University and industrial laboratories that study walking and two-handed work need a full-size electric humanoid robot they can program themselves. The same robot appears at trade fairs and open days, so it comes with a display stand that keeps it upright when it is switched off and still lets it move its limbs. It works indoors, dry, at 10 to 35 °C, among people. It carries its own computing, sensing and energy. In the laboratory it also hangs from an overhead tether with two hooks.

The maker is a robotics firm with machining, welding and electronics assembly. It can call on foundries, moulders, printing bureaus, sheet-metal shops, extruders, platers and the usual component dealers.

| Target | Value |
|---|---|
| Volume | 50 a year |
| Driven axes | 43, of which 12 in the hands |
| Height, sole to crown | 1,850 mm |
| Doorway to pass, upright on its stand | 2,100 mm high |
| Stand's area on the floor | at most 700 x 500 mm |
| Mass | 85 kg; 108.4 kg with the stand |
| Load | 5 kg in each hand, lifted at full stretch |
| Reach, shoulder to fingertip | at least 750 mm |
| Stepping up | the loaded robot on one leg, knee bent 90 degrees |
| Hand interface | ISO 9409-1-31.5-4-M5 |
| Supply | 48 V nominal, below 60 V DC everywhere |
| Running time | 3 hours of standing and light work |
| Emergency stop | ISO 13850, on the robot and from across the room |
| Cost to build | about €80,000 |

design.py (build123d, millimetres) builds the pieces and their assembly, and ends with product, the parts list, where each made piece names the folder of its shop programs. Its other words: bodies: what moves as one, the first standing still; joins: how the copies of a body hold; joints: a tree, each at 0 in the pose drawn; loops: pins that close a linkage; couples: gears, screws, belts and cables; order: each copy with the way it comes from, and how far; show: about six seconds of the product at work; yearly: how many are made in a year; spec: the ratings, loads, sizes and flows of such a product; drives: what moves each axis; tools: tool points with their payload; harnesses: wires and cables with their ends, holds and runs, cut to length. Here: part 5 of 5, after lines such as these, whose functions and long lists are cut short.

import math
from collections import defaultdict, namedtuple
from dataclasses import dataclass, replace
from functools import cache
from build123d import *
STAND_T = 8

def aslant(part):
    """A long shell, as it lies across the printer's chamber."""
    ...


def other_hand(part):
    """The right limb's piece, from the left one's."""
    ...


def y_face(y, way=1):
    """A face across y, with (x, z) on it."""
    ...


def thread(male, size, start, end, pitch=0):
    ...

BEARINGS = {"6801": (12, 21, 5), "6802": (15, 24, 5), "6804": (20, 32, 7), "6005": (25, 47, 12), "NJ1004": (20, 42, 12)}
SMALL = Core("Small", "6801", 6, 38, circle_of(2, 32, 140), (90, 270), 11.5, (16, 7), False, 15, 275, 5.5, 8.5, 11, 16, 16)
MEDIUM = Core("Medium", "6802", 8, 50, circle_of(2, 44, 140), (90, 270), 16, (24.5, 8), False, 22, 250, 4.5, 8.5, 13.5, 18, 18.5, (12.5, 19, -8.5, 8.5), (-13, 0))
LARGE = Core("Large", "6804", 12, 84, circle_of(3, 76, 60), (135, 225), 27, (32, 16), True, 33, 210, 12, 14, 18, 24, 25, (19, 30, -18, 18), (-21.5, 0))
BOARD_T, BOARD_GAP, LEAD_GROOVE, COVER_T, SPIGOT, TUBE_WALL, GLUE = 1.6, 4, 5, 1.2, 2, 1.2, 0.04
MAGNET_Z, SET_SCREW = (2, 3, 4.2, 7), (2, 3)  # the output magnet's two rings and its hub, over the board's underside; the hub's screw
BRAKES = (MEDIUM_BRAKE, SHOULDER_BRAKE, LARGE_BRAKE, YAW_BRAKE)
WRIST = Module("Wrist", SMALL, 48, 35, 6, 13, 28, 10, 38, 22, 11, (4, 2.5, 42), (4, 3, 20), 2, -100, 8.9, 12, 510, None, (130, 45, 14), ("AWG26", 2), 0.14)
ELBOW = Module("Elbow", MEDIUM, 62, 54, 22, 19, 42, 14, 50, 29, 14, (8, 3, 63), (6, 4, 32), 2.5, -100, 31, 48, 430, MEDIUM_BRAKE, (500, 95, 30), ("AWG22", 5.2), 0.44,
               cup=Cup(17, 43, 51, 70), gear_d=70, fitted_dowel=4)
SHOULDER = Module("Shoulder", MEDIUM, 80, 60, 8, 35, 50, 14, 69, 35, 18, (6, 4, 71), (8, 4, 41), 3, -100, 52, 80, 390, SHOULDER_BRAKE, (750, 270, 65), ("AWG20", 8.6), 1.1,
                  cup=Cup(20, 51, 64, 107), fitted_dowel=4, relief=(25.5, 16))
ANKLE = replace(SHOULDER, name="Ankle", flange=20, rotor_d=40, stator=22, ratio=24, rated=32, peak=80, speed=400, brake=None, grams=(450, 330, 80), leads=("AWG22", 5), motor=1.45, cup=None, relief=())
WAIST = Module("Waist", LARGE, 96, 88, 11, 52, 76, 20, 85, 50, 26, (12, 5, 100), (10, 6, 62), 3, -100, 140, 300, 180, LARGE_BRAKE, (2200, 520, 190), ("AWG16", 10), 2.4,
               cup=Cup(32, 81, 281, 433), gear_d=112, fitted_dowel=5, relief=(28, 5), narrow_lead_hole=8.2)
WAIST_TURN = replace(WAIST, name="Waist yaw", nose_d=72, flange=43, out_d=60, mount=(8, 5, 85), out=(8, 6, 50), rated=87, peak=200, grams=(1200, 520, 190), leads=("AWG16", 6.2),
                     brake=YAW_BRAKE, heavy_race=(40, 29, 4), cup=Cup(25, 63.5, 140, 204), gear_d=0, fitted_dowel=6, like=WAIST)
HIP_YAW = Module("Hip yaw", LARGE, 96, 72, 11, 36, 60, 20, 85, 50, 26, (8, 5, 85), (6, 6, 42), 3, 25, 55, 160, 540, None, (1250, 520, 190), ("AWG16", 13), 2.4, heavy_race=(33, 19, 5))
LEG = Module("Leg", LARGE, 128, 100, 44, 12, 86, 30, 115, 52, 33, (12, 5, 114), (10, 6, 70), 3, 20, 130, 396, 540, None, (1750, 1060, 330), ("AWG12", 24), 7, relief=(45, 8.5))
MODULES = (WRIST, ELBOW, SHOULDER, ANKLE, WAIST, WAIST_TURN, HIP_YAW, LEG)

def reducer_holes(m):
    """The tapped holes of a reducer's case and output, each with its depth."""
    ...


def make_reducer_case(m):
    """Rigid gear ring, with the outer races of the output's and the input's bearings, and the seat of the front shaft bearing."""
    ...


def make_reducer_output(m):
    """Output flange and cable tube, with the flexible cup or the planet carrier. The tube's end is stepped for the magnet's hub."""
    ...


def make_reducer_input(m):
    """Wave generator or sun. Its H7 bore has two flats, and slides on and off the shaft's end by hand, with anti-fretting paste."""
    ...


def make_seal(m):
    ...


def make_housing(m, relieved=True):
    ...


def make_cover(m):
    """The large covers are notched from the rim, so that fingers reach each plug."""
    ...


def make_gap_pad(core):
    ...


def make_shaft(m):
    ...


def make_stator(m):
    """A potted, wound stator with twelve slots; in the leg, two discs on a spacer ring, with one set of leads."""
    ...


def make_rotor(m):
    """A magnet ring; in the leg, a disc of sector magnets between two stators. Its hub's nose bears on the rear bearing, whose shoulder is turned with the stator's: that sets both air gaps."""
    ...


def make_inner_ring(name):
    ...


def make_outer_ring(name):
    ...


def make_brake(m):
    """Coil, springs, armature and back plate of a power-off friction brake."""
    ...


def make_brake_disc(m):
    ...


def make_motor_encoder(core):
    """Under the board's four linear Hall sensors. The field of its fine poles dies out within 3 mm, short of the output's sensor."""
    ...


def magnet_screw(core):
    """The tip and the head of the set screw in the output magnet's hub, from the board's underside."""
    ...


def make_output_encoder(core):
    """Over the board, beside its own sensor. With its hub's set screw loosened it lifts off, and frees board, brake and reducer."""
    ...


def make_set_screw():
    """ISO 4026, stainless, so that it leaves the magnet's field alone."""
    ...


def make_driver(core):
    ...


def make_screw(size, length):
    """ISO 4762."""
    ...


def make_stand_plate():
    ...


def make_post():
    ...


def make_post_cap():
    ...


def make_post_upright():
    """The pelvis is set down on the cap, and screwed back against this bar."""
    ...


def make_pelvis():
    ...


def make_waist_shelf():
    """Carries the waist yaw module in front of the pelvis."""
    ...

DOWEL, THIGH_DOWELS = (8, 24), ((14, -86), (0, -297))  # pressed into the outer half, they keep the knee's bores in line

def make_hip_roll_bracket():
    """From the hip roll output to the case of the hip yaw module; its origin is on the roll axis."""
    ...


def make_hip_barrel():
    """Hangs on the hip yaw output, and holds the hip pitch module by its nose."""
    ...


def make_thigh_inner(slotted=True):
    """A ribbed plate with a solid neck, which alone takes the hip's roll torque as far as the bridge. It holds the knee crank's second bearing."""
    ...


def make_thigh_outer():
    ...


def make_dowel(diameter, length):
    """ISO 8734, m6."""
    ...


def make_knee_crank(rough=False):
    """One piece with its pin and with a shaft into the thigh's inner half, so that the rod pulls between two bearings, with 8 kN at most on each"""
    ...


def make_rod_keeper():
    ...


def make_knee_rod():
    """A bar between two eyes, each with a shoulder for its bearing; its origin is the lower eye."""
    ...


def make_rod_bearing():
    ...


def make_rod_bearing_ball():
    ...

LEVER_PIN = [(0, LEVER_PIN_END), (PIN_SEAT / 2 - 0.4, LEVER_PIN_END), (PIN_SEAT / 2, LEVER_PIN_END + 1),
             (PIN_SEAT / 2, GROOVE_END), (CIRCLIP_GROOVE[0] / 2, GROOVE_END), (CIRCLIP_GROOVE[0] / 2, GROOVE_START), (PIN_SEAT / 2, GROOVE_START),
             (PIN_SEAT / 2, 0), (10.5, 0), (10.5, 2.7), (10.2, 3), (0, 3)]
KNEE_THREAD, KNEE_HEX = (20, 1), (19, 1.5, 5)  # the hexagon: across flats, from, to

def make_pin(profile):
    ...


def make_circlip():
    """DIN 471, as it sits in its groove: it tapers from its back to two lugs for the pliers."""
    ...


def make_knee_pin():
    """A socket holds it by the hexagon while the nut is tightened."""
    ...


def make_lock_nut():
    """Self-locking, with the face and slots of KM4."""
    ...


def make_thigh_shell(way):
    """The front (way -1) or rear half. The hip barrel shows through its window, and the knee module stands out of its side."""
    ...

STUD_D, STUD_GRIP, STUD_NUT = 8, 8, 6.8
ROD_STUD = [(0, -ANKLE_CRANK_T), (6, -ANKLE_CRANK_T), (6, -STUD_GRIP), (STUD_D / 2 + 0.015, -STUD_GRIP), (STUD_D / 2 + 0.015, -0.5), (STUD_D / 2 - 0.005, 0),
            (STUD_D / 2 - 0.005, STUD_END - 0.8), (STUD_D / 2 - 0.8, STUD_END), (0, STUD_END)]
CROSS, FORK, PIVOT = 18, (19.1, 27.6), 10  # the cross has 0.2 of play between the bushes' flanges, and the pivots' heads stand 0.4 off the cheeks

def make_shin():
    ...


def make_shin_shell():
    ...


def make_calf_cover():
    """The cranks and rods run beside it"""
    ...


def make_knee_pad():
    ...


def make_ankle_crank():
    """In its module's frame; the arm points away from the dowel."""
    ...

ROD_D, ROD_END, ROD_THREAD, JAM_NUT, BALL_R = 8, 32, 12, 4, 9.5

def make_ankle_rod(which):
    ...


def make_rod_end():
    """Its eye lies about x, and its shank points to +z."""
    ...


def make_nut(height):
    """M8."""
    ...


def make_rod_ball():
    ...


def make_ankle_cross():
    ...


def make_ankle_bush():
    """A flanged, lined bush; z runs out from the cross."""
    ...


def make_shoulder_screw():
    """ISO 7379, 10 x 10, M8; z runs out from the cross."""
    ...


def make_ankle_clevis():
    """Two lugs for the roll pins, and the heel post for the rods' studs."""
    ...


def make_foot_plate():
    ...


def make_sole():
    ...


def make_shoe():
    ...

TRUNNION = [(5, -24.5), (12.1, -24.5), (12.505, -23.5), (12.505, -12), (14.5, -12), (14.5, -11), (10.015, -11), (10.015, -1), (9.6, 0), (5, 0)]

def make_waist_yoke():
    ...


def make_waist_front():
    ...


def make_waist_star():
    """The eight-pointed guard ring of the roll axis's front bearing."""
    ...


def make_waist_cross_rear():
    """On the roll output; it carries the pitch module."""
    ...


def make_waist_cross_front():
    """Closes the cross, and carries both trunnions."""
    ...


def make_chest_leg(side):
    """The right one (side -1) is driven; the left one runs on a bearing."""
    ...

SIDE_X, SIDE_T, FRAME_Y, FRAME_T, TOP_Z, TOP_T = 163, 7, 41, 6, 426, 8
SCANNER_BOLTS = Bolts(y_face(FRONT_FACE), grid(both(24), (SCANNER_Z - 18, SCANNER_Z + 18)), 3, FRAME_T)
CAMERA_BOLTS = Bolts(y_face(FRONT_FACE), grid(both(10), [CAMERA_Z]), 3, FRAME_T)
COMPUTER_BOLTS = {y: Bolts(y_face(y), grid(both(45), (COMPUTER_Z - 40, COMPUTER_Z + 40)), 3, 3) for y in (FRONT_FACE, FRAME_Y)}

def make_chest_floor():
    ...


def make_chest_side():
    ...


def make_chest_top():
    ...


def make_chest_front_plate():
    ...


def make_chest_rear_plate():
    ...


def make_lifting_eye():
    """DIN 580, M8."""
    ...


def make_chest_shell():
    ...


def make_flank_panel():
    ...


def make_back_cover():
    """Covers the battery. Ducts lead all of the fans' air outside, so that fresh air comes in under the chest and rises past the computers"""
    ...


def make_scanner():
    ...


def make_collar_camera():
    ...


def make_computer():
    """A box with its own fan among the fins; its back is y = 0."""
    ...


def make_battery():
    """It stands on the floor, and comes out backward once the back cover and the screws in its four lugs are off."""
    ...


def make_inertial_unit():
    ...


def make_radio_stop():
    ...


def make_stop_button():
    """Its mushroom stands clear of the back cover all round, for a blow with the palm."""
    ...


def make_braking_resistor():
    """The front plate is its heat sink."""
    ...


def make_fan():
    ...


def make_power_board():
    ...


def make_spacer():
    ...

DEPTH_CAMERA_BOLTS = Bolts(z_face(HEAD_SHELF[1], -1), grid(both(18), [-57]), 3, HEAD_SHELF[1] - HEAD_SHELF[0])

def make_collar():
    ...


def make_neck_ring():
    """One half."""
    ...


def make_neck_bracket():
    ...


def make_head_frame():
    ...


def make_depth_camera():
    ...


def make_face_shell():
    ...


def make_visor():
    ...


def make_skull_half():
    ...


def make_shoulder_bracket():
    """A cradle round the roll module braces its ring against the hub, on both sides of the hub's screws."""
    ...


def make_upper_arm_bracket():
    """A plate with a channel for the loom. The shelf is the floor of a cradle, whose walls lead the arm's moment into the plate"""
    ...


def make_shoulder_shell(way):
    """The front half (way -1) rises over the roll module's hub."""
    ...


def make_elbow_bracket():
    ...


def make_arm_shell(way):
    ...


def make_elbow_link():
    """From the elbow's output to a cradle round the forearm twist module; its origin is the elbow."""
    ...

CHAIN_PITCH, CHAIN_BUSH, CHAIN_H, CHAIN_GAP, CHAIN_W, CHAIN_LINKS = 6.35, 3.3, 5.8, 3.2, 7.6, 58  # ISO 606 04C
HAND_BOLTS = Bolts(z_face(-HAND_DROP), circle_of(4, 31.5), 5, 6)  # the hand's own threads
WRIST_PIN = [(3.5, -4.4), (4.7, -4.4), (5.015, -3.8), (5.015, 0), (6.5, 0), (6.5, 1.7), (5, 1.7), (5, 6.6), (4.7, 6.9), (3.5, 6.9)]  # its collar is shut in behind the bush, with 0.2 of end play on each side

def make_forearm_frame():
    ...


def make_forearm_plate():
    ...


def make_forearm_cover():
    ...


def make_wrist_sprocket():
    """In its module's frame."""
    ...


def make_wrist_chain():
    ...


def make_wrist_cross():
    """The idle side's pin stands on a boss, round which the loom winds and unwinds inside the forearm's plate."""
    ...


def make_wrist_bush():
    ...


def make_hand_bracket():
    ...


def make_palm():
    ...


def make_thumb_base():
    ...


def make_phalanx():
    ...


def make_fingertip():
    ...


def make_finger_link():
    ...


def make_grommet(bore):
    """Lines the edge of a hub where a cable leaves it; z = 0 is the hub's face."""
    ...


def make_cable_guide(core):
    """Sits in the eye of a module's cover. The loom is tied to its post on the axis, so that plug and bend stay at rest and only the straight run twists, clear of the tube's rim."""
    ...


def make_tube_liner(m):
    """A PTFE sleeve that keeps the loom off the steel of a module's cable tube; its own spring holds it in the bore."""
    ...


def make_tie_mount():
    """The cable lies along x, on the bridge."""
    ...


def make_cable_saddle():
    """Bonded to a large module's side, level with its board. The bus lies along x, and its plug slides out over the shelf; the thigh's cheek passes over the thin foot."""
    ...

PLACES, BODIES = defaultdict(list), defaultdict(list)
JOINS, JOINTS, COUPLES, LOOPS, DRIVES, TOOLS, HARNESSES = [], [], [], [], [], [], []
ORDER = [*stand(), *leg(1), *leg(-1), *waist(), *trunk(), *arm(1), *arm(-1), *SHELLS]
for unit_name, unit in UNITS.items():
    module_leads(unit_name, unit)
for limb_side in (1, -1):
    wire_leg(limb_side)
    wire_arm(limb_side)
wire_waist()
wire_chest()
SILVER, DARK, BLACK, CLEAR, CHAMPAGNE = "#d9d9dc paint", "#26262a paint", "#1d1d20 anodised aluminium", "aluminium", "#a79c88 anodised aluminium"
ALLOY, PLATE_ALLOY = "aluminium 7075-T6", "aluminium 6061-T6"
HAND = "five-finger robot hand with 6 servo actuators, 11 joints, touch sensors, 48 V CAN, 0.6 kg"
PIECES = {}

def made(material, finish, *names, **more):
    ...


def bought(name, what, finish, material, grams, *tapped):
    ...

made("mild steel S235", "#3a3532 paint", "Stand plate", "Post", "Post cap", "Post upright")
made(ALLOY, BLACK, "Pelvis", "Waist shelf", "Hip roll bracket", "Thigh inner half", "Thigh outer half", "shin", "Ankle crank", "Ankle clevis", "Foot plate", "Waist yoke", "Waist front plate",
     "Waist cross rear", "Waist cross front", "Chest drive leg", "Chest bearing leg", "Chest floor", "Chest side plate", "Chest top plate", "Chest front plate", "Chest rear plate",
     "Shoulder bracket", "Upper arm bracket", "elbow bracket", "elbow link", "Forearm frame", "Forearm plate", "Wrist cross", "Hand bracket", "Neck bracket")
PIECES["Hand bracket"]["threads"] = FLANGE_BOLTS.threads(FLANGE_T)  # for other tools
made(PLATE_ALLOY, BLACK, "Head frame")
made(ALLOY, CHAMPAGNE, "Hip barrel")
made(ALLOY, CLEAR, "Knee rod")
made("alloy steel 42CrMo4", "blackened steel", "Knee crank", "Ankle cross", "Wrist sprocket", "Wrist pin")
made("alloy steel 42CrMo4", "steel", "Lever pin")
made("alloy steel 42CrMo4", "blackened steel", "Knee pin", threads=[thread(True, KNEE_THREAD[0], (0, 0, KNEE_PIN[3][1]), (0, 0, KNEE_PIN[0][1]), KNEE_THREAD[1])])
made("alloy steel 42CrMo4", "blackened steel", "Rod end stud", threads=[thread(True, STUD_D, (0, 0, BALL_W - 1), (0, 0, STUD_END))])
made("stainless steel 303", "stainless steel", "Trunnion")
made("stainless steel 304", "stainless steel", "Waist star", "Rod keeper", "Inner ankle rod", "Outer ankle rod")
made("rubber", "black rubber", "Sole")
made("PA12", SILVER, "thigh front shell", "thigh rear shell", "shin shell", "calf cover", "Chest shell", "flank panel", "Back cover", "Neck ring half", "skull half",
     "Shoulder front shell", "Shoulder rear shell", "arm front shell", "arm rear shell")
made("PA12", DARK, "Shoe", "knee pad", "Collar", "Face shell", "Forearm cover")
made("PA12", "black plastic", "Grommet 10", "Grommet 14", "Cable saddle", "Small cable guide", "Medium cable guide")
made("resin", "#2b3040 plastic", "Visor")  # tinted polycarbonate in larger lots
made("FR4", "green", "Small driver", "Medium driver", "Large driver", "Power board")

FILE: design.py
for unit in MODULES:
    colour = {"Leg": CHAMPAGNE, "Waist": CLEAR, "Hip yaw": CLEAR}.get(unit.name, BLACK)
    kind = f"size {unit.cup.size} high-torque strain wave" if unit.cup else "strain wave" if unit.ratio < 0 else "two-stage planetary"
    mean, peak = (unit.cup.mean, unit.cup.peak) if unit.cup else (unit.rated, unit.peak)
    gearing = f"{kind} reducer {2 * unit.gear_r:g} x {unit.z_motor + 2 * SPIGOT}, {abs(unit.ratio)}:1, {mean} N m mean, {peak} N m peak, hollow, input bore with two flats, with crossed roller output bearing"
    gearing += {"Hip yaw": " 35 x 95 x 15, C0 22 kN, 730 N m static tilt", "Waist yaw": " round the cup, 65 x 96 x 13, C0 25 kN, 1000 N m static tilt"}.get(unit.name, "")
    motor = f"frameless {'axial-flux' if unit is LEG else 'torque'} motor {unit.stator_d} x {unit.stator}, 48 V, {unit.motor} N m rated"
    holes = [bolts.threads(depth) for bolts, depth in reducer_holes(unit)]
    bought(f"{unit.name} reducer case", gearing, colour if unit is LEG else "blackened steel", "steel", round((0.55 if unit.ratio < 0 else 0.6) * unit.grams[0]), *holes[0], *holes[1])
    bought(f"{unit.name} reducer output", gearing, "steel", "steel", round(0.33 * unit.grams[0]), *holes[2])
    bought(f"{unit.name} reducer input", gearing, "steel", "steel", round((0.12 if unit.ratio < 0 else 0.03) * unit.grams[0]))
    bought(f"Lip seal {unit.out_d}", f"lip seal {unit.out_d} x {unit.out_d + 4} x 2.3", "black rubber", "rubber NBR", round(unit.out_d / 25))  # from the reducer's maker
    if not unit.like:
        made(ALLOY, BLACK if unit is WAIST else colour, f"{unit.name} housing")
        made(ALLOY, colour, f"Module cover {unit.d}")
        made("alloy steel 42CrMo4", "blackened steel", f"{unit.name} shaft")
        bought(f"{unit.name} stator", motor, "copper", "steel", unit.grams[1])
        bought(f"{unit.name} rotor", motor, "steel", "steel", unit.grams[2])
for core in (SMALL, MEDIUM, LARGE):
    bought(f"{core.name} motor encoder ring", f"encoder ring of bonded NdFeB, {core.pole_pairs} pole pairs on its face, bore {BEARINGS[core.bearing][0]}", "nickel", "steel", 2)
    bought(f"{core.name} output encoder ring", f"diametric encoder magnet, N45SH rings {core.output_ring:g} and {core.magnet_brim:g} on an aluminium hub, bore {core.magnet_seat} H7",
           "nickel", "aluminium", round(0.4 * core.bore, 1), thread(False, SET_SCREW[0], *magnet_screw(core)[::-1]))
for unit in (WRIST, ELBOW, SHOULDER):
    bought(f"{unit.name} tube liner", f"PTFE sleeving {unit.core.bore} x 0.3, cut to {unit.z_end - 1:g}", "white plastic", "PTFE", round(unit.core.bore * unit.z_end / 500, 1))
for size in BRAKES:
    brake = f"spring-applied power-off friction brake {size.d} x {size.length}, 48 V 5 W, {size.torque} N m"  # once released, its driver holds it at half voltage
    bought(f"{size.name} brake", brake, "blackened steel", "steel", round(0.85 * size.grams))
    bought(f"{size.name} brake disc", brake, "steel", "steel", round(0.15 * size.grams))
for code in BEARINGS:
    for race in ("inner", "outer"):
        PIECES[f"Bearing {code} {race}"] = {"bought": f"BEARING {code}", "finish": "stainless steel"}
        if code.startswith("NJ"):
            bought(f"Bearing {code} {race}", f"cylindrical roller bearing {code}, 20 x 42 x 12", "steel", "steel", 35)
PIECES.update({name: {"bought": "ISO4762 " + name.split()[1], "finish": "blackened steel"} for name in PLACES if name.startswith("Screw")})
for name, grams in (("Rod bearing", 20), ("Rod bearing ball", 18)):
    bought(name, "spherical plain bearing GE17, 17 x 30 x 14, PTFE fabric, C 48 kN, C0 81 kN", "steel", "steel", grams)
bought("Lock nut", "self-locking bearing nut, size KM4, M20 x 1", "steel", "steel", 23, thread(False, KNEE_THREAD[0], (0, 0, 0), (0, 0, 7.5), KNEE_THREAD[1]))
PIECES["Circlip"] = {"bought": "circlip DIN 471 17 x 1", "finish": "blackened steel", "material": "spring steel", "grams": 0.8, "flexible": True}
bought("Rod end", "high-misalignment rod end, bore 8, M8 female", "blackened steel", "steel", 24, thread(False, 8, (0, 0, ROD_END), (0, 0, ROD_END - ROD_THREAD - 3)))
bought("Rod end ball", "high-misalignment rod end, bore 8, M8 female", "steel", "steel", 20)
bought("Ankle bush", "flanged PTFE-lined bush 10 x 12 x 9", "bronze", "bronze", 4)
bought("Wrist bush", "flanged PTFE-lined bush 10 x 12 x 5", "bronze", "bronze", 2)
bought("Shoulder screw", "shoulder screw ISO 7379 10 x 10, M8", "steel", "steel", 20, thread(True, 8, (0, 0, CROSS), (0, 0, 5)))
bought("Dowel", "hardened dowel ISO 8734 8 m6 x 24", "steel", "steel", 9)
bought("Dowel 4x16", "hardened dowel ISO 8734 4 m6 x 16", "steel", "steel", 1.6)
bought("Dowel 3x12", "hardened dowel ISO 8734 3 m6 x 12", "steel", "steel", 0.7)
bought("Gap pad", "self-adhesive thermal pad 36 x 11 x 1.5, 6 W/mK", "grey rubber", "silicone", 1.8)
bought("Medium gap pad", "self-adhesive thermal pad 17 x 6.5 x 1.5, 6 W/mK", "grey rubber", "silicone", 0.5)
PIECES["Set screw"] = {"bought": "ISO4026 M2x3", "finish": "stainless steel"}
bought("Wrist chain", f"chain 04C, {CHAIN_LINKS} links, 4.1 kN breaking load", "blackened steel", "steel", 52)
PIECES["Jam nut"] = {"bought": "ISO4035 M8", "finish": "stainless steel"}
PIECES["Stud nut"] = {"bought": "ISO4032 M8", "finish": "blackened steel"}
bought("Lifting eye", "lifting eye DIN 580 M8", "zinc steel", "steel", 60, thread(True, 8, (0, 0, 0), (0, 0, -13)))
bought("Battery", "lithium pack 13S4P 48 V 19 Ah, with protection board, thermistor, 40 A slow fuse, main switch and charging socket", "dark grey paint", "aluminium", 5600)
for name, what in (("Motion computer", "real-time box computer with 6 CAN FD ports, an analogue input and its own cooler, 12 V 35 W"), ("Perception computer", "AI box computer 400 TOPS with GMSL2 camera input and its own cooler, 19 V 75 W")):
    bought(name, what, "dark grey paint", "aluminium", 850, *replace(COMPUTER_BOLTS[FRAME_Y], face=y_face(0)).threads())
bought("Laser scanner", "dome 3D laser scanner, 12 V 7 W", "#101012 plastic", "aluminium", 320, *SCANNER_BOLTS.threads())
bought("Collar camera", "wide-angle USB camera, 5 V 1 W", "black plastic", "ABS", 25, *CAMERA_BOLTS.threads())
bought("Depth camera", "stereo depth camera 90 x 25 x 25, GMSL2 with power over coax, 12 V 3 W", "dark grey paint", "aluminium", 72, *DEPTH_CAMERA_BOLTS.threads())
bought("Inertial unit", "inertial measurement unit, 5 V 0.5 W", "#d8641e paint", "aluminium", 25)
bought("Radio stop", "wireless emergency stop receiver with two relay contacts, 12 V 1 W", "grey plastic", "ABS", 30)
bought("Stop button", "latching emergency stop button with 40 mm mushroom head, two normally closed contacts, 24 V 3 A", "#c0281e plastic", "PA6", 75)
bought("Braking resistor", "aluminium-cased braking resistor 2.2 ohm with leads, 80 W on a heat sink, 1.5 kW for 1 s", "aluminium", "aluminium", 95)
bought("Tie mount", "bonded cable tie mount 10 x 10", "black plastic", "PA6", 0.2)
bought("Board spacer", "nylon spacer 3.2 x 6 x 9", "white plastic", "PA6", 0.2)
bought("Fan", "fan 60 x 25, 12 V 3 W, 50 m3/h", "black plastic", "PBT", 60)
for name, grams in (("Left palm", 440), ("Right palm", 440), ("Thumb base", 20), ("Finger phalanx", 16), ("Fingertip", 10), ("Finger link", 2)):
    bought(name, HAND, "#202024 paint", "aluminium", grams, *(HAND_BOLTS.threads() if "palm" in name else ()))


def pair(angles, sides=("left", "right")):
    return {f"{side} {joint}": angle for side in sides for joint, angle in angles.items()}


def grip(angle):
    return pair({**{f"{name} bend": angle for name in ("index", "middle", "ring", "little")}, "thumb bend": angle / 5, "thumb swing": -angle / 2.5})


def stride(side, share):
    return pair({joint: angle * share for joint, angle in {"hip pitch": 55, "knee": 85, "ankle pitch": -30, "hip roll": 8, "ankle roll": 8, "hip yaw": 12}.items()}, [side])


AT_REST = {drive["joint"]: 0 for drive in DRIVES}
SHOW, pose = [], AT_REST
for seconds, change in (
        (1, {**pair({"shoulder pitch": 50, "arm twist": -15, "elbow": 30, "wrist bend": -20}), **grip(0), "waist pitch": 18, "neck pitch": 18}),
        (0.5, {**grip(50), **pair({"wrist bend": 0})}),
        (1, {**pair({"elbow": 65, "wrist tilt": 20, "forearm twist": -20}), **stride("left", 1), "waist pitch": 0, "waist yaw": 20, "waist roll": -5, "neck pitch": 0, "neck yaw": 30}),
        (1, {**stride("left", 0), **stride("right", 1), "waist yaw": -20, "waist roll": 5, "neck yaw": -30}),
        (1, {**AT_REST, "left shoulder roll": 12, **pair({"shoulder pitch": 85, "shoulder roll": 35, "arm twist": -45, "elbow": 75, "forearm twist": 45, "wrist tilt": -30}, ["right"])}),
        (0.5, {"right elbow": 45, "right wrist tilt": 30}),
        (1, AT_REST)):
    pose = {**pose, **change}
    SHOW.append({"move": pose, "seconds": seconds})


def copies(name, piece):
    return [place * piece for place in PLACES[name]]


if __name__ == "__main__":
    assembly = Compound(children=[
        *copies("Stand plate", make_stand_plate()),  # Stand plate
        *copies("Post", make_post()),  # Post
        *copies("Post cap", make_post_cap()),  # Post cap
        *copies("Post upright", make_post_upright()),  # Post upright
        *copies("Pelvis", make_pelvis()),  # Pelvis
        *copies("Waist shelf", make_waist_shelf()),  # Waist shelf
        *copies("Hip roll bracket", make_hip_roll_bracket()),  # Hip roll bracket
        *copies("Thigh inner half", make_thigh_inner()),  # Thigh inner half
        *copies("Thigh outer half", make_thigh_outer()),  # Thigh outer half
        *copies("Left shin", make_shin()),  # Left shin
        *copies("Right shin", other_hand(make_shin())),  # Right shin
        *copies("Ankle crank", make_ankle_crank()),  # Ankle crank
        *copies("Ankle clevis", make_ankle_clevis()),  # Ankle clevis
        *copies("Foot plate", make_foot_plate()),  # Foot plate
        *copies("Waist yoke", make_waist_yoke()),  # Waist yoke
        *copies("Waist front plate", make_waist_front()),  # Waist front plate
        *copies("Waist cross rear", make_waist_cross_rear()),  # Waist cross rear
        *copies("Waist cross front", make_waist_cross_front()),  # Waist cross front
        *copies("Chest drive leg", make_chest_leg(-1)),  # Chest drive leg
        *copies("Chest bearing leg", make_chest_leg(1)),  # Chest bearing leg
        *copies("Chest floor", make_chest_floor()),  # Chest floor
        *copies("Chest side plate", make_chest_side()),  # Chest side plate
        *copies("Chest top plate", make_chest_top()),  # Chest top plate
        *copies("Chest front plate", make_chest_front_plate()),  # Chest front plate
        *copies("Chest rear plate", make_chest_rear_plate()),  # Chest rear plate
        *copies("Shoulder bracket", make_shoulder_bracket()),  # Shoulder bracket
        *copies("Upper arm bracket", make_upper_arm_bracket()),  # Upper arm bracket
        *copies("Left elbow bracket", make_elbow_bracket()),  # Left elbow bracket
        *copies("Right elbow bracket", other_hand(make_elbow_bracket())),  # Right elbow bracket
        *copies("Left elbow link", make_elbow_link()),  # Left elbow link
        *copies("Right elbow link", other_hand(make_elbow_link())),  # Right elbow link
        *copies("Forearm frame", make_forearm_frame()),  # Forearm frame
        *copies("Forearm plate", make_forearm_plate()),  # Forearm plate
        *copies("Wrist cross", make_wrist_cross()),  # Wrist cross
        *copies("Hand bracket", make_hand_bracket()),  # Hand bracket
        *copies("Neck bracket", make_neck_bracket()),  # Neck bracket
        *copies("Head frame", make_head_frame()),  # Head frame
        *copies("Hip barrel", make_hip_barrel()),  # Hip barrel
        *copies("Knee rod", make_knee_rod()),  # Knee rod
        *copies("Knee crank", make_knee_crank()),  # Knee crank
        *copies("Ankle cross", make_ankle_cross()),  # Ankle cross
        *copies("Wrist sprocket", make_wrist_sprocket()),  # Wrist sprocket
        *copies("Wrist pin", make_pin(WRIST_PIN)),  # Wrist pin
        *copies("Rod keeper", make_rod_keeper()),  # Rod keeper
        *copies("Lever pin", make_pin(LEVER_PIN)),  # Lever pin
        *copies("Knee pin", make_knee_pin()),  # Knee pin
        *copies("Trunnion", make_pin(TRUNNION)),  # Trunnion
        *copies("Waist star", make_waist_star()),  # Waist star
        *copies("Inner ankle rod", make_ankle_rod("inner")),  # Inner ankle rod
        *copies("Outer ankle rod", make_ankle_rod("outer")),  # Outer ankle rod
        *copies("Sole", make_sole()),  # Sole
        *copies("Left thigh front shell", aslant(make_thigh_shell(-1))),  # Left thigh front shell
        *copies("Right thigh front shell", other_hand(aslant(make_thigh_shell(-1)))),  # Right thigh front shell
        *copies("Left thigh rear shell", aslant(make_thigh_shell(1))),  # Left thigh rear shell
        *copies("Right thigh rear shell", other_hand(aslant(make_thigh_shell(1)))),  # Right thigh rear shell
        *copies("Left shin shell", aslant(make_shin_shell())),  # Left shin shell
        *copies("Right shin shell", other_hand(aslant(make_shin_shell()))),  # Right shin shell
        *copies("Left calf cover", make_calf_cover()),  # Left calf cover
        *copies("Right calf cover", other_hand(make_calf_cover())),  # Right calf cover
        *copies("Chest shell", make_chest_shell()),  # Chest shell
        *copies("Left flank panel", make_flank_panel()),  # Left flank panel
        *copies("Right flank panel", other_hand(make_flank_panel())),  # Right flank panel
        *copies("Back cover", make_back_cover()),  # Back cover
        *copies("Neck ring half", make_neck_ring()),  # Neck ring half
        *copies("Left skull half", make_skull_half()),  # Left skull half
        *copies("Right skull half", other_hand(make_skull_half())),  # Right skull half
        *copies("Shoulder front shell", make_shoulder_shell(-1)),  # Shoulder front shell
        *copies("Shoulder rear shell", make_shoulder_shell(1)),  # Shoulder rear shell
        *copies("Left arm front shell", make_arm_shell(-1)),  # Left arm front shell
        *copies("Right arm front shell", other_hand(make_arm_shell(-1))),  # Right arm front shell
        *copies("Left arm rear shell", make_arm_shell(1)),  # Left arm rear shell
        *copies("Right arm rear shell", other_hand(make_arm_shell(1))),  # Right arm rear shell
        *copies("Shoe", make_shoe()),  # Shoe
        *copies("Left knee pad", make_knee_pad()),  # Left knee pad
        *copies("Right knee pad", other_hand(make_knee_pad())),  # Right knee pad
        *copies("Collar", make_collar()),  # Collar
        *copies("Face shell", make_face_shell()),  # Face shell
        *copies("Forearm cover", make_forearm_cover()),  # Forearm cover
        *copies("Small cable guide", make_cable_guide(SMALL)),  # Small cable guide
        *copies("Medium cable guide", make_cable_guide(MEDIUM)),  # Medium cable guide
        *copies("Wrist tube liner", make_tube_liner(WRIST)),  # Wrist tube liner
        *copies("Elbow tube liner", make_tube_liner(ELBOW)),  # Elbow tube liner
        *copies("Shoulder tube liner", make_tube_liner(SHOULDER)),  # Shoulder tube liner
        *copies("Grommet 10", make_grommet(10)),  # Grommet 10
        *copies("Grommet 14", make_grommet(14)),  # Grommet 14
        *copies("Visor", make_visor()),  # Visor
        *copies("Small driver", make_driver(SMALL)),  # Small driver
        *copies("Medium driver", make_driver(MEDIUM)),  # Medium driver
        *copies("Large driver", make_driver(LARGE)),  # Large driver
        *copies("Power board", make_power_board()),  # Power board
        *copies("Wrist housing", make_housing(WRIST)),  # Wrist housing
        *copies("Module cover 48", make_cover(WRIST)),  # Module cover 48
        *copies("Wrist shaft", make_shaft(WRIST)),  # Wrist shaft
        *copies("Wrist reducer case", make_reducer_case(WRIST)),  # Wrist reducer case
        *copies("Wrist reducer output", make_reducer_output(WRIST)),  # Wrist reducer output
        *copies("Wrist reducer input", make_reducer_input(WRIST)),  # Wrist reducer input
        *copies("Wrist stator", make_stator(WRIST)),  # Wrist stator
        *copies("Wrist rotor", make_rotor(WRIST)),  # Wrist rotor
        *copies("Lip seal 28", make_seal(WRIST)),  # Lip seal 28
        *copies("Elbow housing", make_housing(ELBOW)),  # Elbow housing
        *copies("Module cover 62", make_cover(ELBOW)),  # Module cover 62
        *copies("Elbow shaft", make_shaft(ELBOW)),  # Elbow shaft
        *copies("Elbow reducer case", make_reducer_case(ELBOW)),  # Elbow reducer case
        *copies("Elbow reducer output", make_reducer_output(ELBOW)),  # Elbow reducer output
        *copies("Elbow reducer input", make_reducer_input(ELBOW)),  # Elbow reducer input
        *copies("Elbow stator", make_stator(ELBOW)),  # Elbow stator
        *copies("Elbow rotor", make_rotor(ELBOW)),  # Elbow rotor
        *copies("Lip seal 42", make_seal(ELBOW)),  # Lip seal 42
        *copies("Shoulder housing", make_housing(SHOULDER)),  # Shoulder housing
        *copies("Module cover 80", make_cover(SHOULDER)),  # Module cover 80
        *copies("Shoulder shaft", make_shaft(SHOULDER)),  # Shoulder shaft
        *copies("Shoulder reducer case", make_reducer_case(SHOULDER)),  # Shoulder reducer case
        *copies("Shoulder reducer output", make_reducer_output(SHOULDER)),  # Shoulder reducer output
        *copies("Shoulder reducer input", make_reducer_input(SHOULDER)),  # Shoulder reducer input
        *copies("Shoulder stator", make_stator(SHOULDER)),  # Shoulder stator
        *copies("Shoulder rotor", make_rotor(SHOULDER)),  # Shoulder rotor
        *copies("Lip seal 50", make_seal(SHOULDER)),  # Lip seal 50
        *copies("Ankle housing", make_housing(ANKLE)),  # Ankle housing
        *copies("Ankle shaft", make_shaft(ANKLE)),  # Ankle shaft
        *copies("Ankle reducer case", make_reducer_case(ANKLE)),  # Ankle reducer case
        *copies("Ankle reducer output", make_reducer_output(ANKLE)),  # Ankle reducer output
        *copies("Ankle reducer input", make_reducer_input(ANKLE)),  # Ankle reducer input
        *copies("Ankle stator", make_stator(ANKLE)),  # Ankle stator
        *copies("Ankle rotor", make_rotor(ANKLE)),  # Ankle rotor
        *copies("Waist housing", make_housing(WAIST)),  # Waist housing
        *copies("Module cover 96", make_cover(WAIST)),  # Module cover 96
        *copies("Waist shaft", make_shaft(WAIST)),  # Waist shaft
        *copies("Waist reducer case", make_reducer_case(WAIST)),  # Waist reducer case
        *copies("Waist reducer output", make_reducer_output(WAIST)),  # Waist reducer output
        *copies("Waist reducer input", make_reducer_input(WAIST)),  # Waist reducer input
        *copies("Waist stator", make_stator(WAIST)),  # Waist stator
        *copies("Waist rotor", make_rotor(WAIST)),  # Waist rotor
        *copies("Lip seal 76", make_seal(WAIST)),  # Lip seal 76
        *copies("Waist yaw reducer case", make_reducer_case(WAIST_TURN)),  # Waist yaw reducer case
        *copies("Waist yaw reducer output", make_reducer_output(WAIST_TURN)),  # Waist yaw reducer output
        *copies("Waist yaw reducer input", make_reducer_input(WAIST_TURN)),  # Waist yaw reducer input
        *copies("Lip seal 60", make_seal(WAIST_TURN)),  # Lip seal 60
        *copies("Hip yaw housing", make_housing(HIP_YAW)),  # Hip yaw housing
        *copies("Hip yaw shaft", make_shaft(HIP_YAW)),  # Hip yaw shaft
        *copies("Hip yaw stator", make_stator(HIP_YAW)),  # Hip yaw stator
        *copies("Hip yaw rotor", make_rotor(HIP_YAW)),  # Hip yaw rotor
        *copies("Hip yaw reducer case", make_reducer_case(HIP_YAW)),  # Hip yaw reducer case
        *copies("Hip yaw reducer output", make_reducer_output(HIP_YAW)),  # Hip yaw reducer output
        *copies("Hip yaw reducer input", make_reducer_input(HIP_YAW)),  # Hip yaw reducer input
        *copies("Leg housing", make_housing(LEG)),  # Leg housing
        *copies("Module cover 128", make_cover(LEG)),  # Module cover 128
        *copies("Leg shaft", make_shaft(LEG)),  # Leg shaft
        *copies("Leg reducer case", make_reducer_case(LEG)),  # Leg reducer case
        *copies("Leg reducer output", make_reducer_output(LEG)),  # Leg reducer output
        *copies("Leg reducer input", make_reducer_input(LEG)),  # Leg reducer input
        *copies("Leg stator", make_stator(LEG)),  # Leg stator
        *copies("Leg rotor", make_rotor(LEG)),  # Leg rotor
        *copies("Lip seal 86", make_seal(LEG)),  # Lip seal 86
        *copies("Small motor encoder ring", make_motor_encoder(SMALL)),  # Small motor encoder ring
        *copies("Small output encoder ring", make_output_encoder(SMALL)),  # Small output encoder ring
        *copies("Medium motor encoder ring", make_motor_encoder(MEDIUM)),  # Medium motor encoder ring
        *copies("Medium output encoder ring", make_output_encoder(MEDIUM)),  # Medium output encoder ring
        *copies("Medium brake", make_brake(ELBOW)),  # Medium brake
        *copies("Medium brake disc", make_brake_disc(ELBOW)),  # Medium brake disc
        *copies("Shoulder brake", make_brake(SHOULDER)),  # Shoulder brake
        *copies("Shoulder brake disc", make_brake_disc(SHOULDER)),  # Shoulder brake disc
        *copies("Large motor encoder ring", make_motor_encoder(LARGE)),  # Large motor encoder ring
        *copies("Large output encoder ring", make_output_encoder(LARGE)),  # Large output encoder ring
        *copies("Large brake", make_brake(WAIST)),  # Large brake
        *copies("Large brake disc", make_brake_disc(WAIST)),  # Large brake disc
        *copies("Waist yaw brake", make_brake(WAIST_TURN)),  # Waist yaw brake
        *copies("Waist yaw brake disc", make_brake_disc(WAIST_TURN)),  # Waist yaw brake disc
        *copies("Bearing 6801 inner", make_inner_ring("6801")),  # Bearing 6801 inner
        *copies("Bearing 6801 outer", make_outer_ring("6801")),  # Bearing 6801 outer
        *copies("Bearing 6802 inner", make_inner_ring("6802")),  # Bearing 6802 inner
        *copies("Bearing 6802 outer", make_outer_ring("6802")),  # Bearing 6802 outer
        *copies("Bearing 6804 inner", make_inner_ring("6804")),  # Bearing 6804 inner
        *copies("Bearing 6804 outer", make_outer_ring("6804")),  # Bearing 6804 outer
        *copies("Bearing 6005 inner", make_inner_ring("6005")),  # Bearing 6005 inner
        *copies("Bearing 6005 outer", make_outer_ring("6005")),  # Bearing 6005 outer
        *copies("Bearing NJ1004 inner", make_inner_ring("NJ1004")),  # Bearing NJ1004 inner
        *copies("Bearing NJ1004 outer", make_outer_ring("NJ1004")),  # Bearing NJ1004 outer
        *copies("Screw M6x20", make_screw(6, 20)),  # Screw M6x20
        *copies("Screw M2.5x6", make_screw(2.5, 6)),  # Screw M2.5x6
        *copies("Screw M3x60", make_screw(3, 60)),  # Screw M3x60
        *copies("Screw M5x16", make_screw(5, 16)),  # Screw M5x16
        *copies("Screw M3x75", make_screw(3, 75)),  # Screw M3x75
        *copies("Screw M5x12", make_screw(5, 12)),  # Screw M5x12
        *copies("Screw M6x16", make_screw(6, 16)),  # Screw M6x16
        *copies("Screw M3x8", make_screw(3, 8)),  # Screw M3x8
        *copies("Screw M2x5", make_screw(2, 5)),  # Screw M2x5
        *copies("Screw M3x50", make_screw(3, 50)),  # Screw M3x50
        *copies("Screw M4x10", make_screw(4, 10)),  # Screw M4x10
        *copies("Screw M4x12", make_screw(4, 12)),  # Screw M4x12
        *copies("Screw M3x65", make_screw(3, 65)),  # Screw M3x65
        *copies("Screw M3x16", make_screw(3, 16)),  # Screw M3x16
        *copies("Screw M3x12", make_screw(3, 12)),  # Screw M3x12
        *copies("Screw M2x40", make_screw(2, 40)),  # Screw M2x40
        *copies("Screw M4x16", make_screw(4, 16)),  # Screw M4x16
        *copies("Screw M2.5x50", make_screw(2.5, 50)),  # Screw M2.5x50
        *copies("Screw M6x45", make_screw(6, 45)),  # Screw M6x45
        *copies("Screw M5x10", make_screw(5, 10)),  # Screw M5x10
        *copies("Screw M4x30", make_screw(4, 30)),  # Screw M4x30
        *copies("Rod bearing", make_rod_bearing()),  # Rod bearing
        *copies("Rod bearing ball", make_rod_bearing_ball()),  # Rod bearing ball
        *copies("Lock nut", make_lock_nut()),  # Lock nut
        *copies("Circlip", make_circlip()),  # Circlip
        *copies("Rod end", make_rod_end()),  # Rod end
        *copies("Rod end ball", make_rod_ball()),  # Rod end ball
        *copies("Ankle bush", make_ankle_bush()),  # Ankle bush
        *copies("Wrist bush", make_wrist_bush()),  # Wrist bush
        *copies("Shoulder screw", make_shoulder_screw()),  # Shoulder screw
        *copies("Dowel", make_dowel(*DOWEL)),  # Dowel
        *copies("Dowel 4x16", make_dowel(4, 16)),  # Dowel 4x16
        *copies("Dowel 3x12", make_dowel(3, 12)),  # Dowel 3x12
        *copies("Gap pad", make_gap_pad(LARGE)),  # Gap pad
        *copies("Medium gap pad", make_gap_pad(MEDIUM)),  # Medium gap pad
        *copies("Set screw", make_set_screw()),  # Set screw
        *copies("Wrist chain", make_wrist_chain()),  # Wrist chain
        *copies("Jam nut", make_nut(JAM_NUT)),  # Jam nut
        *copies("Stud nut", make_nut(STUD_NUT)),  # Stud nut
        *copies("Rod end stud", make_pin(ROD_STUD)),  # Rod end stud
        *copies("Lifting eye", make_lifting_eye()),  # Lifting eye
        *copies("Battery", make_battery()),  # Battery
        *copies("Motion computer", make_computer()),  # Motion computer
        *copies("Perception computer", make_computer()),  # Perception computer
        *copies("Laser scanner", make_scanner()),  # Laser scanner
        *copies("Collar camera", make_collar_camera()),  # Collar camera
        *copies("Depth camera", make_depth_camera()),  # Depth camera
        *copies("Inertial unit", make_inertial_unit()),  # Inertial unit
        *copies("Radio stop", make_radio_stop()),  # Radio stop
        *copies("Stop button", make_stop_button()),  # Stop button
        *copies("Braking resistor", make_braking_resistor()),  # Braking resistor
        *copies("Tie mount", make_tie_mount()),  # Tie mount
        *copies("Cable saddle", make_cable_saddle()),  # Cable saddle
        *copies("Board spacer", make_spacer()),  # Board spacer
        *copies("Fan", make_fan()),  # Fan
        *copies("Left palm", make_palm()),  # Left palm
        *copies("Right palm", other_hand(make_palm())),  # Right palm
        *copies("Thumb base", make_thumb_base()),  # Thumb base
        *copies("Finger phalanx", make_phalanx()),  # Finger phalanx
        *copies("Fingertip", make_fingertip()),  # Fingertip
        *copies("Finger link", make_finger_link()),  # Finger link
    ])

product = {
    "name": "Qinglong humanoid robot on its stand",
    "yearly": 50,
    "pieces": PIECES,
    "bodies": BODIES,
    "joins": JOINS,
    # Each range is that of one axis alone. Where they combine, the controller keeps the links apart: the toe isn't lowered at a fully bent knee, the ankle rolls 10 degrees
    # at full toe-down, the wrist tilts 25 degrees at full bend, the elbow passes 160 degrees only with the palm toward or away from the shoulder,
    # and no limb is swung into another, the trunk or the stand
    "joints": JOINTS,
    "loops": LOOPS,
    "couples": COUPLES,
    "drives": DRIVES,
    "tools": TOOLS,
    # Supply: a 48 V 19 Ah pack with its own 40 A slow fuse and main switch feeds the power board through XT90 plugs: 1.9 kW without end, twice that for seconds.
    # Drive rail, 48 V, behind two DC contactors in series with precharge; the stop button and the radio stop each break both coils, and the friction brakes close when it drops.
    # On the drives' side of the contactors, and fed by that rail itself, a chopper switches the braking resistor in at 57 V and out at 55.8 V: 1.4 kW, behind its own 10 A fuse.
    # One knee can return more than that, so the drivers let their braking fade out between 57.5 and 59 V.
    # Its fused branches: each leg 30 A (XT60), waist 15 A (XT60), each arm 7.5 A (3 XH contacts a pole), neck 4 A (2 PH contacts a pole).
    # Where the wires get thinner, a slow fuse on the driver follows: 8 A at the knee for the ankle motors, 4 A at the elbow for wrist and hand.
    # The wires are silicone, for 200 C: AWG8 bears 68 A, AWG12 38, AWG14 29, AWG24 6.9, AWG26 4.6. The motion computer shares each fuse's current among its drives.
    # Ahead of the contactors and behind 5 A, 12 V 5 A: motion computer, scanner, fans, stop loop; 19 V 5 A: perception computer. The computers feed the cameras and the inertial unit.
    # Each module's own driver feeds its motor and brake by their leads, reads the motor's encoder ring with four linear Hall sensors and the output's with an angle sensor.
    # Power and one CAN pair loop from driver to driver along each limb: through the hollow shafts in the arms and neck, in outside loops at the waist and legs.
    "harnesses": HARNESSES,
    "order": ORDER,
    "show": SHOW,
    "spec": {"grams": 85000 + 23400, "size": [None, None, 1850 + STAND_T], "volts": 48, "run_hours": 3},
}
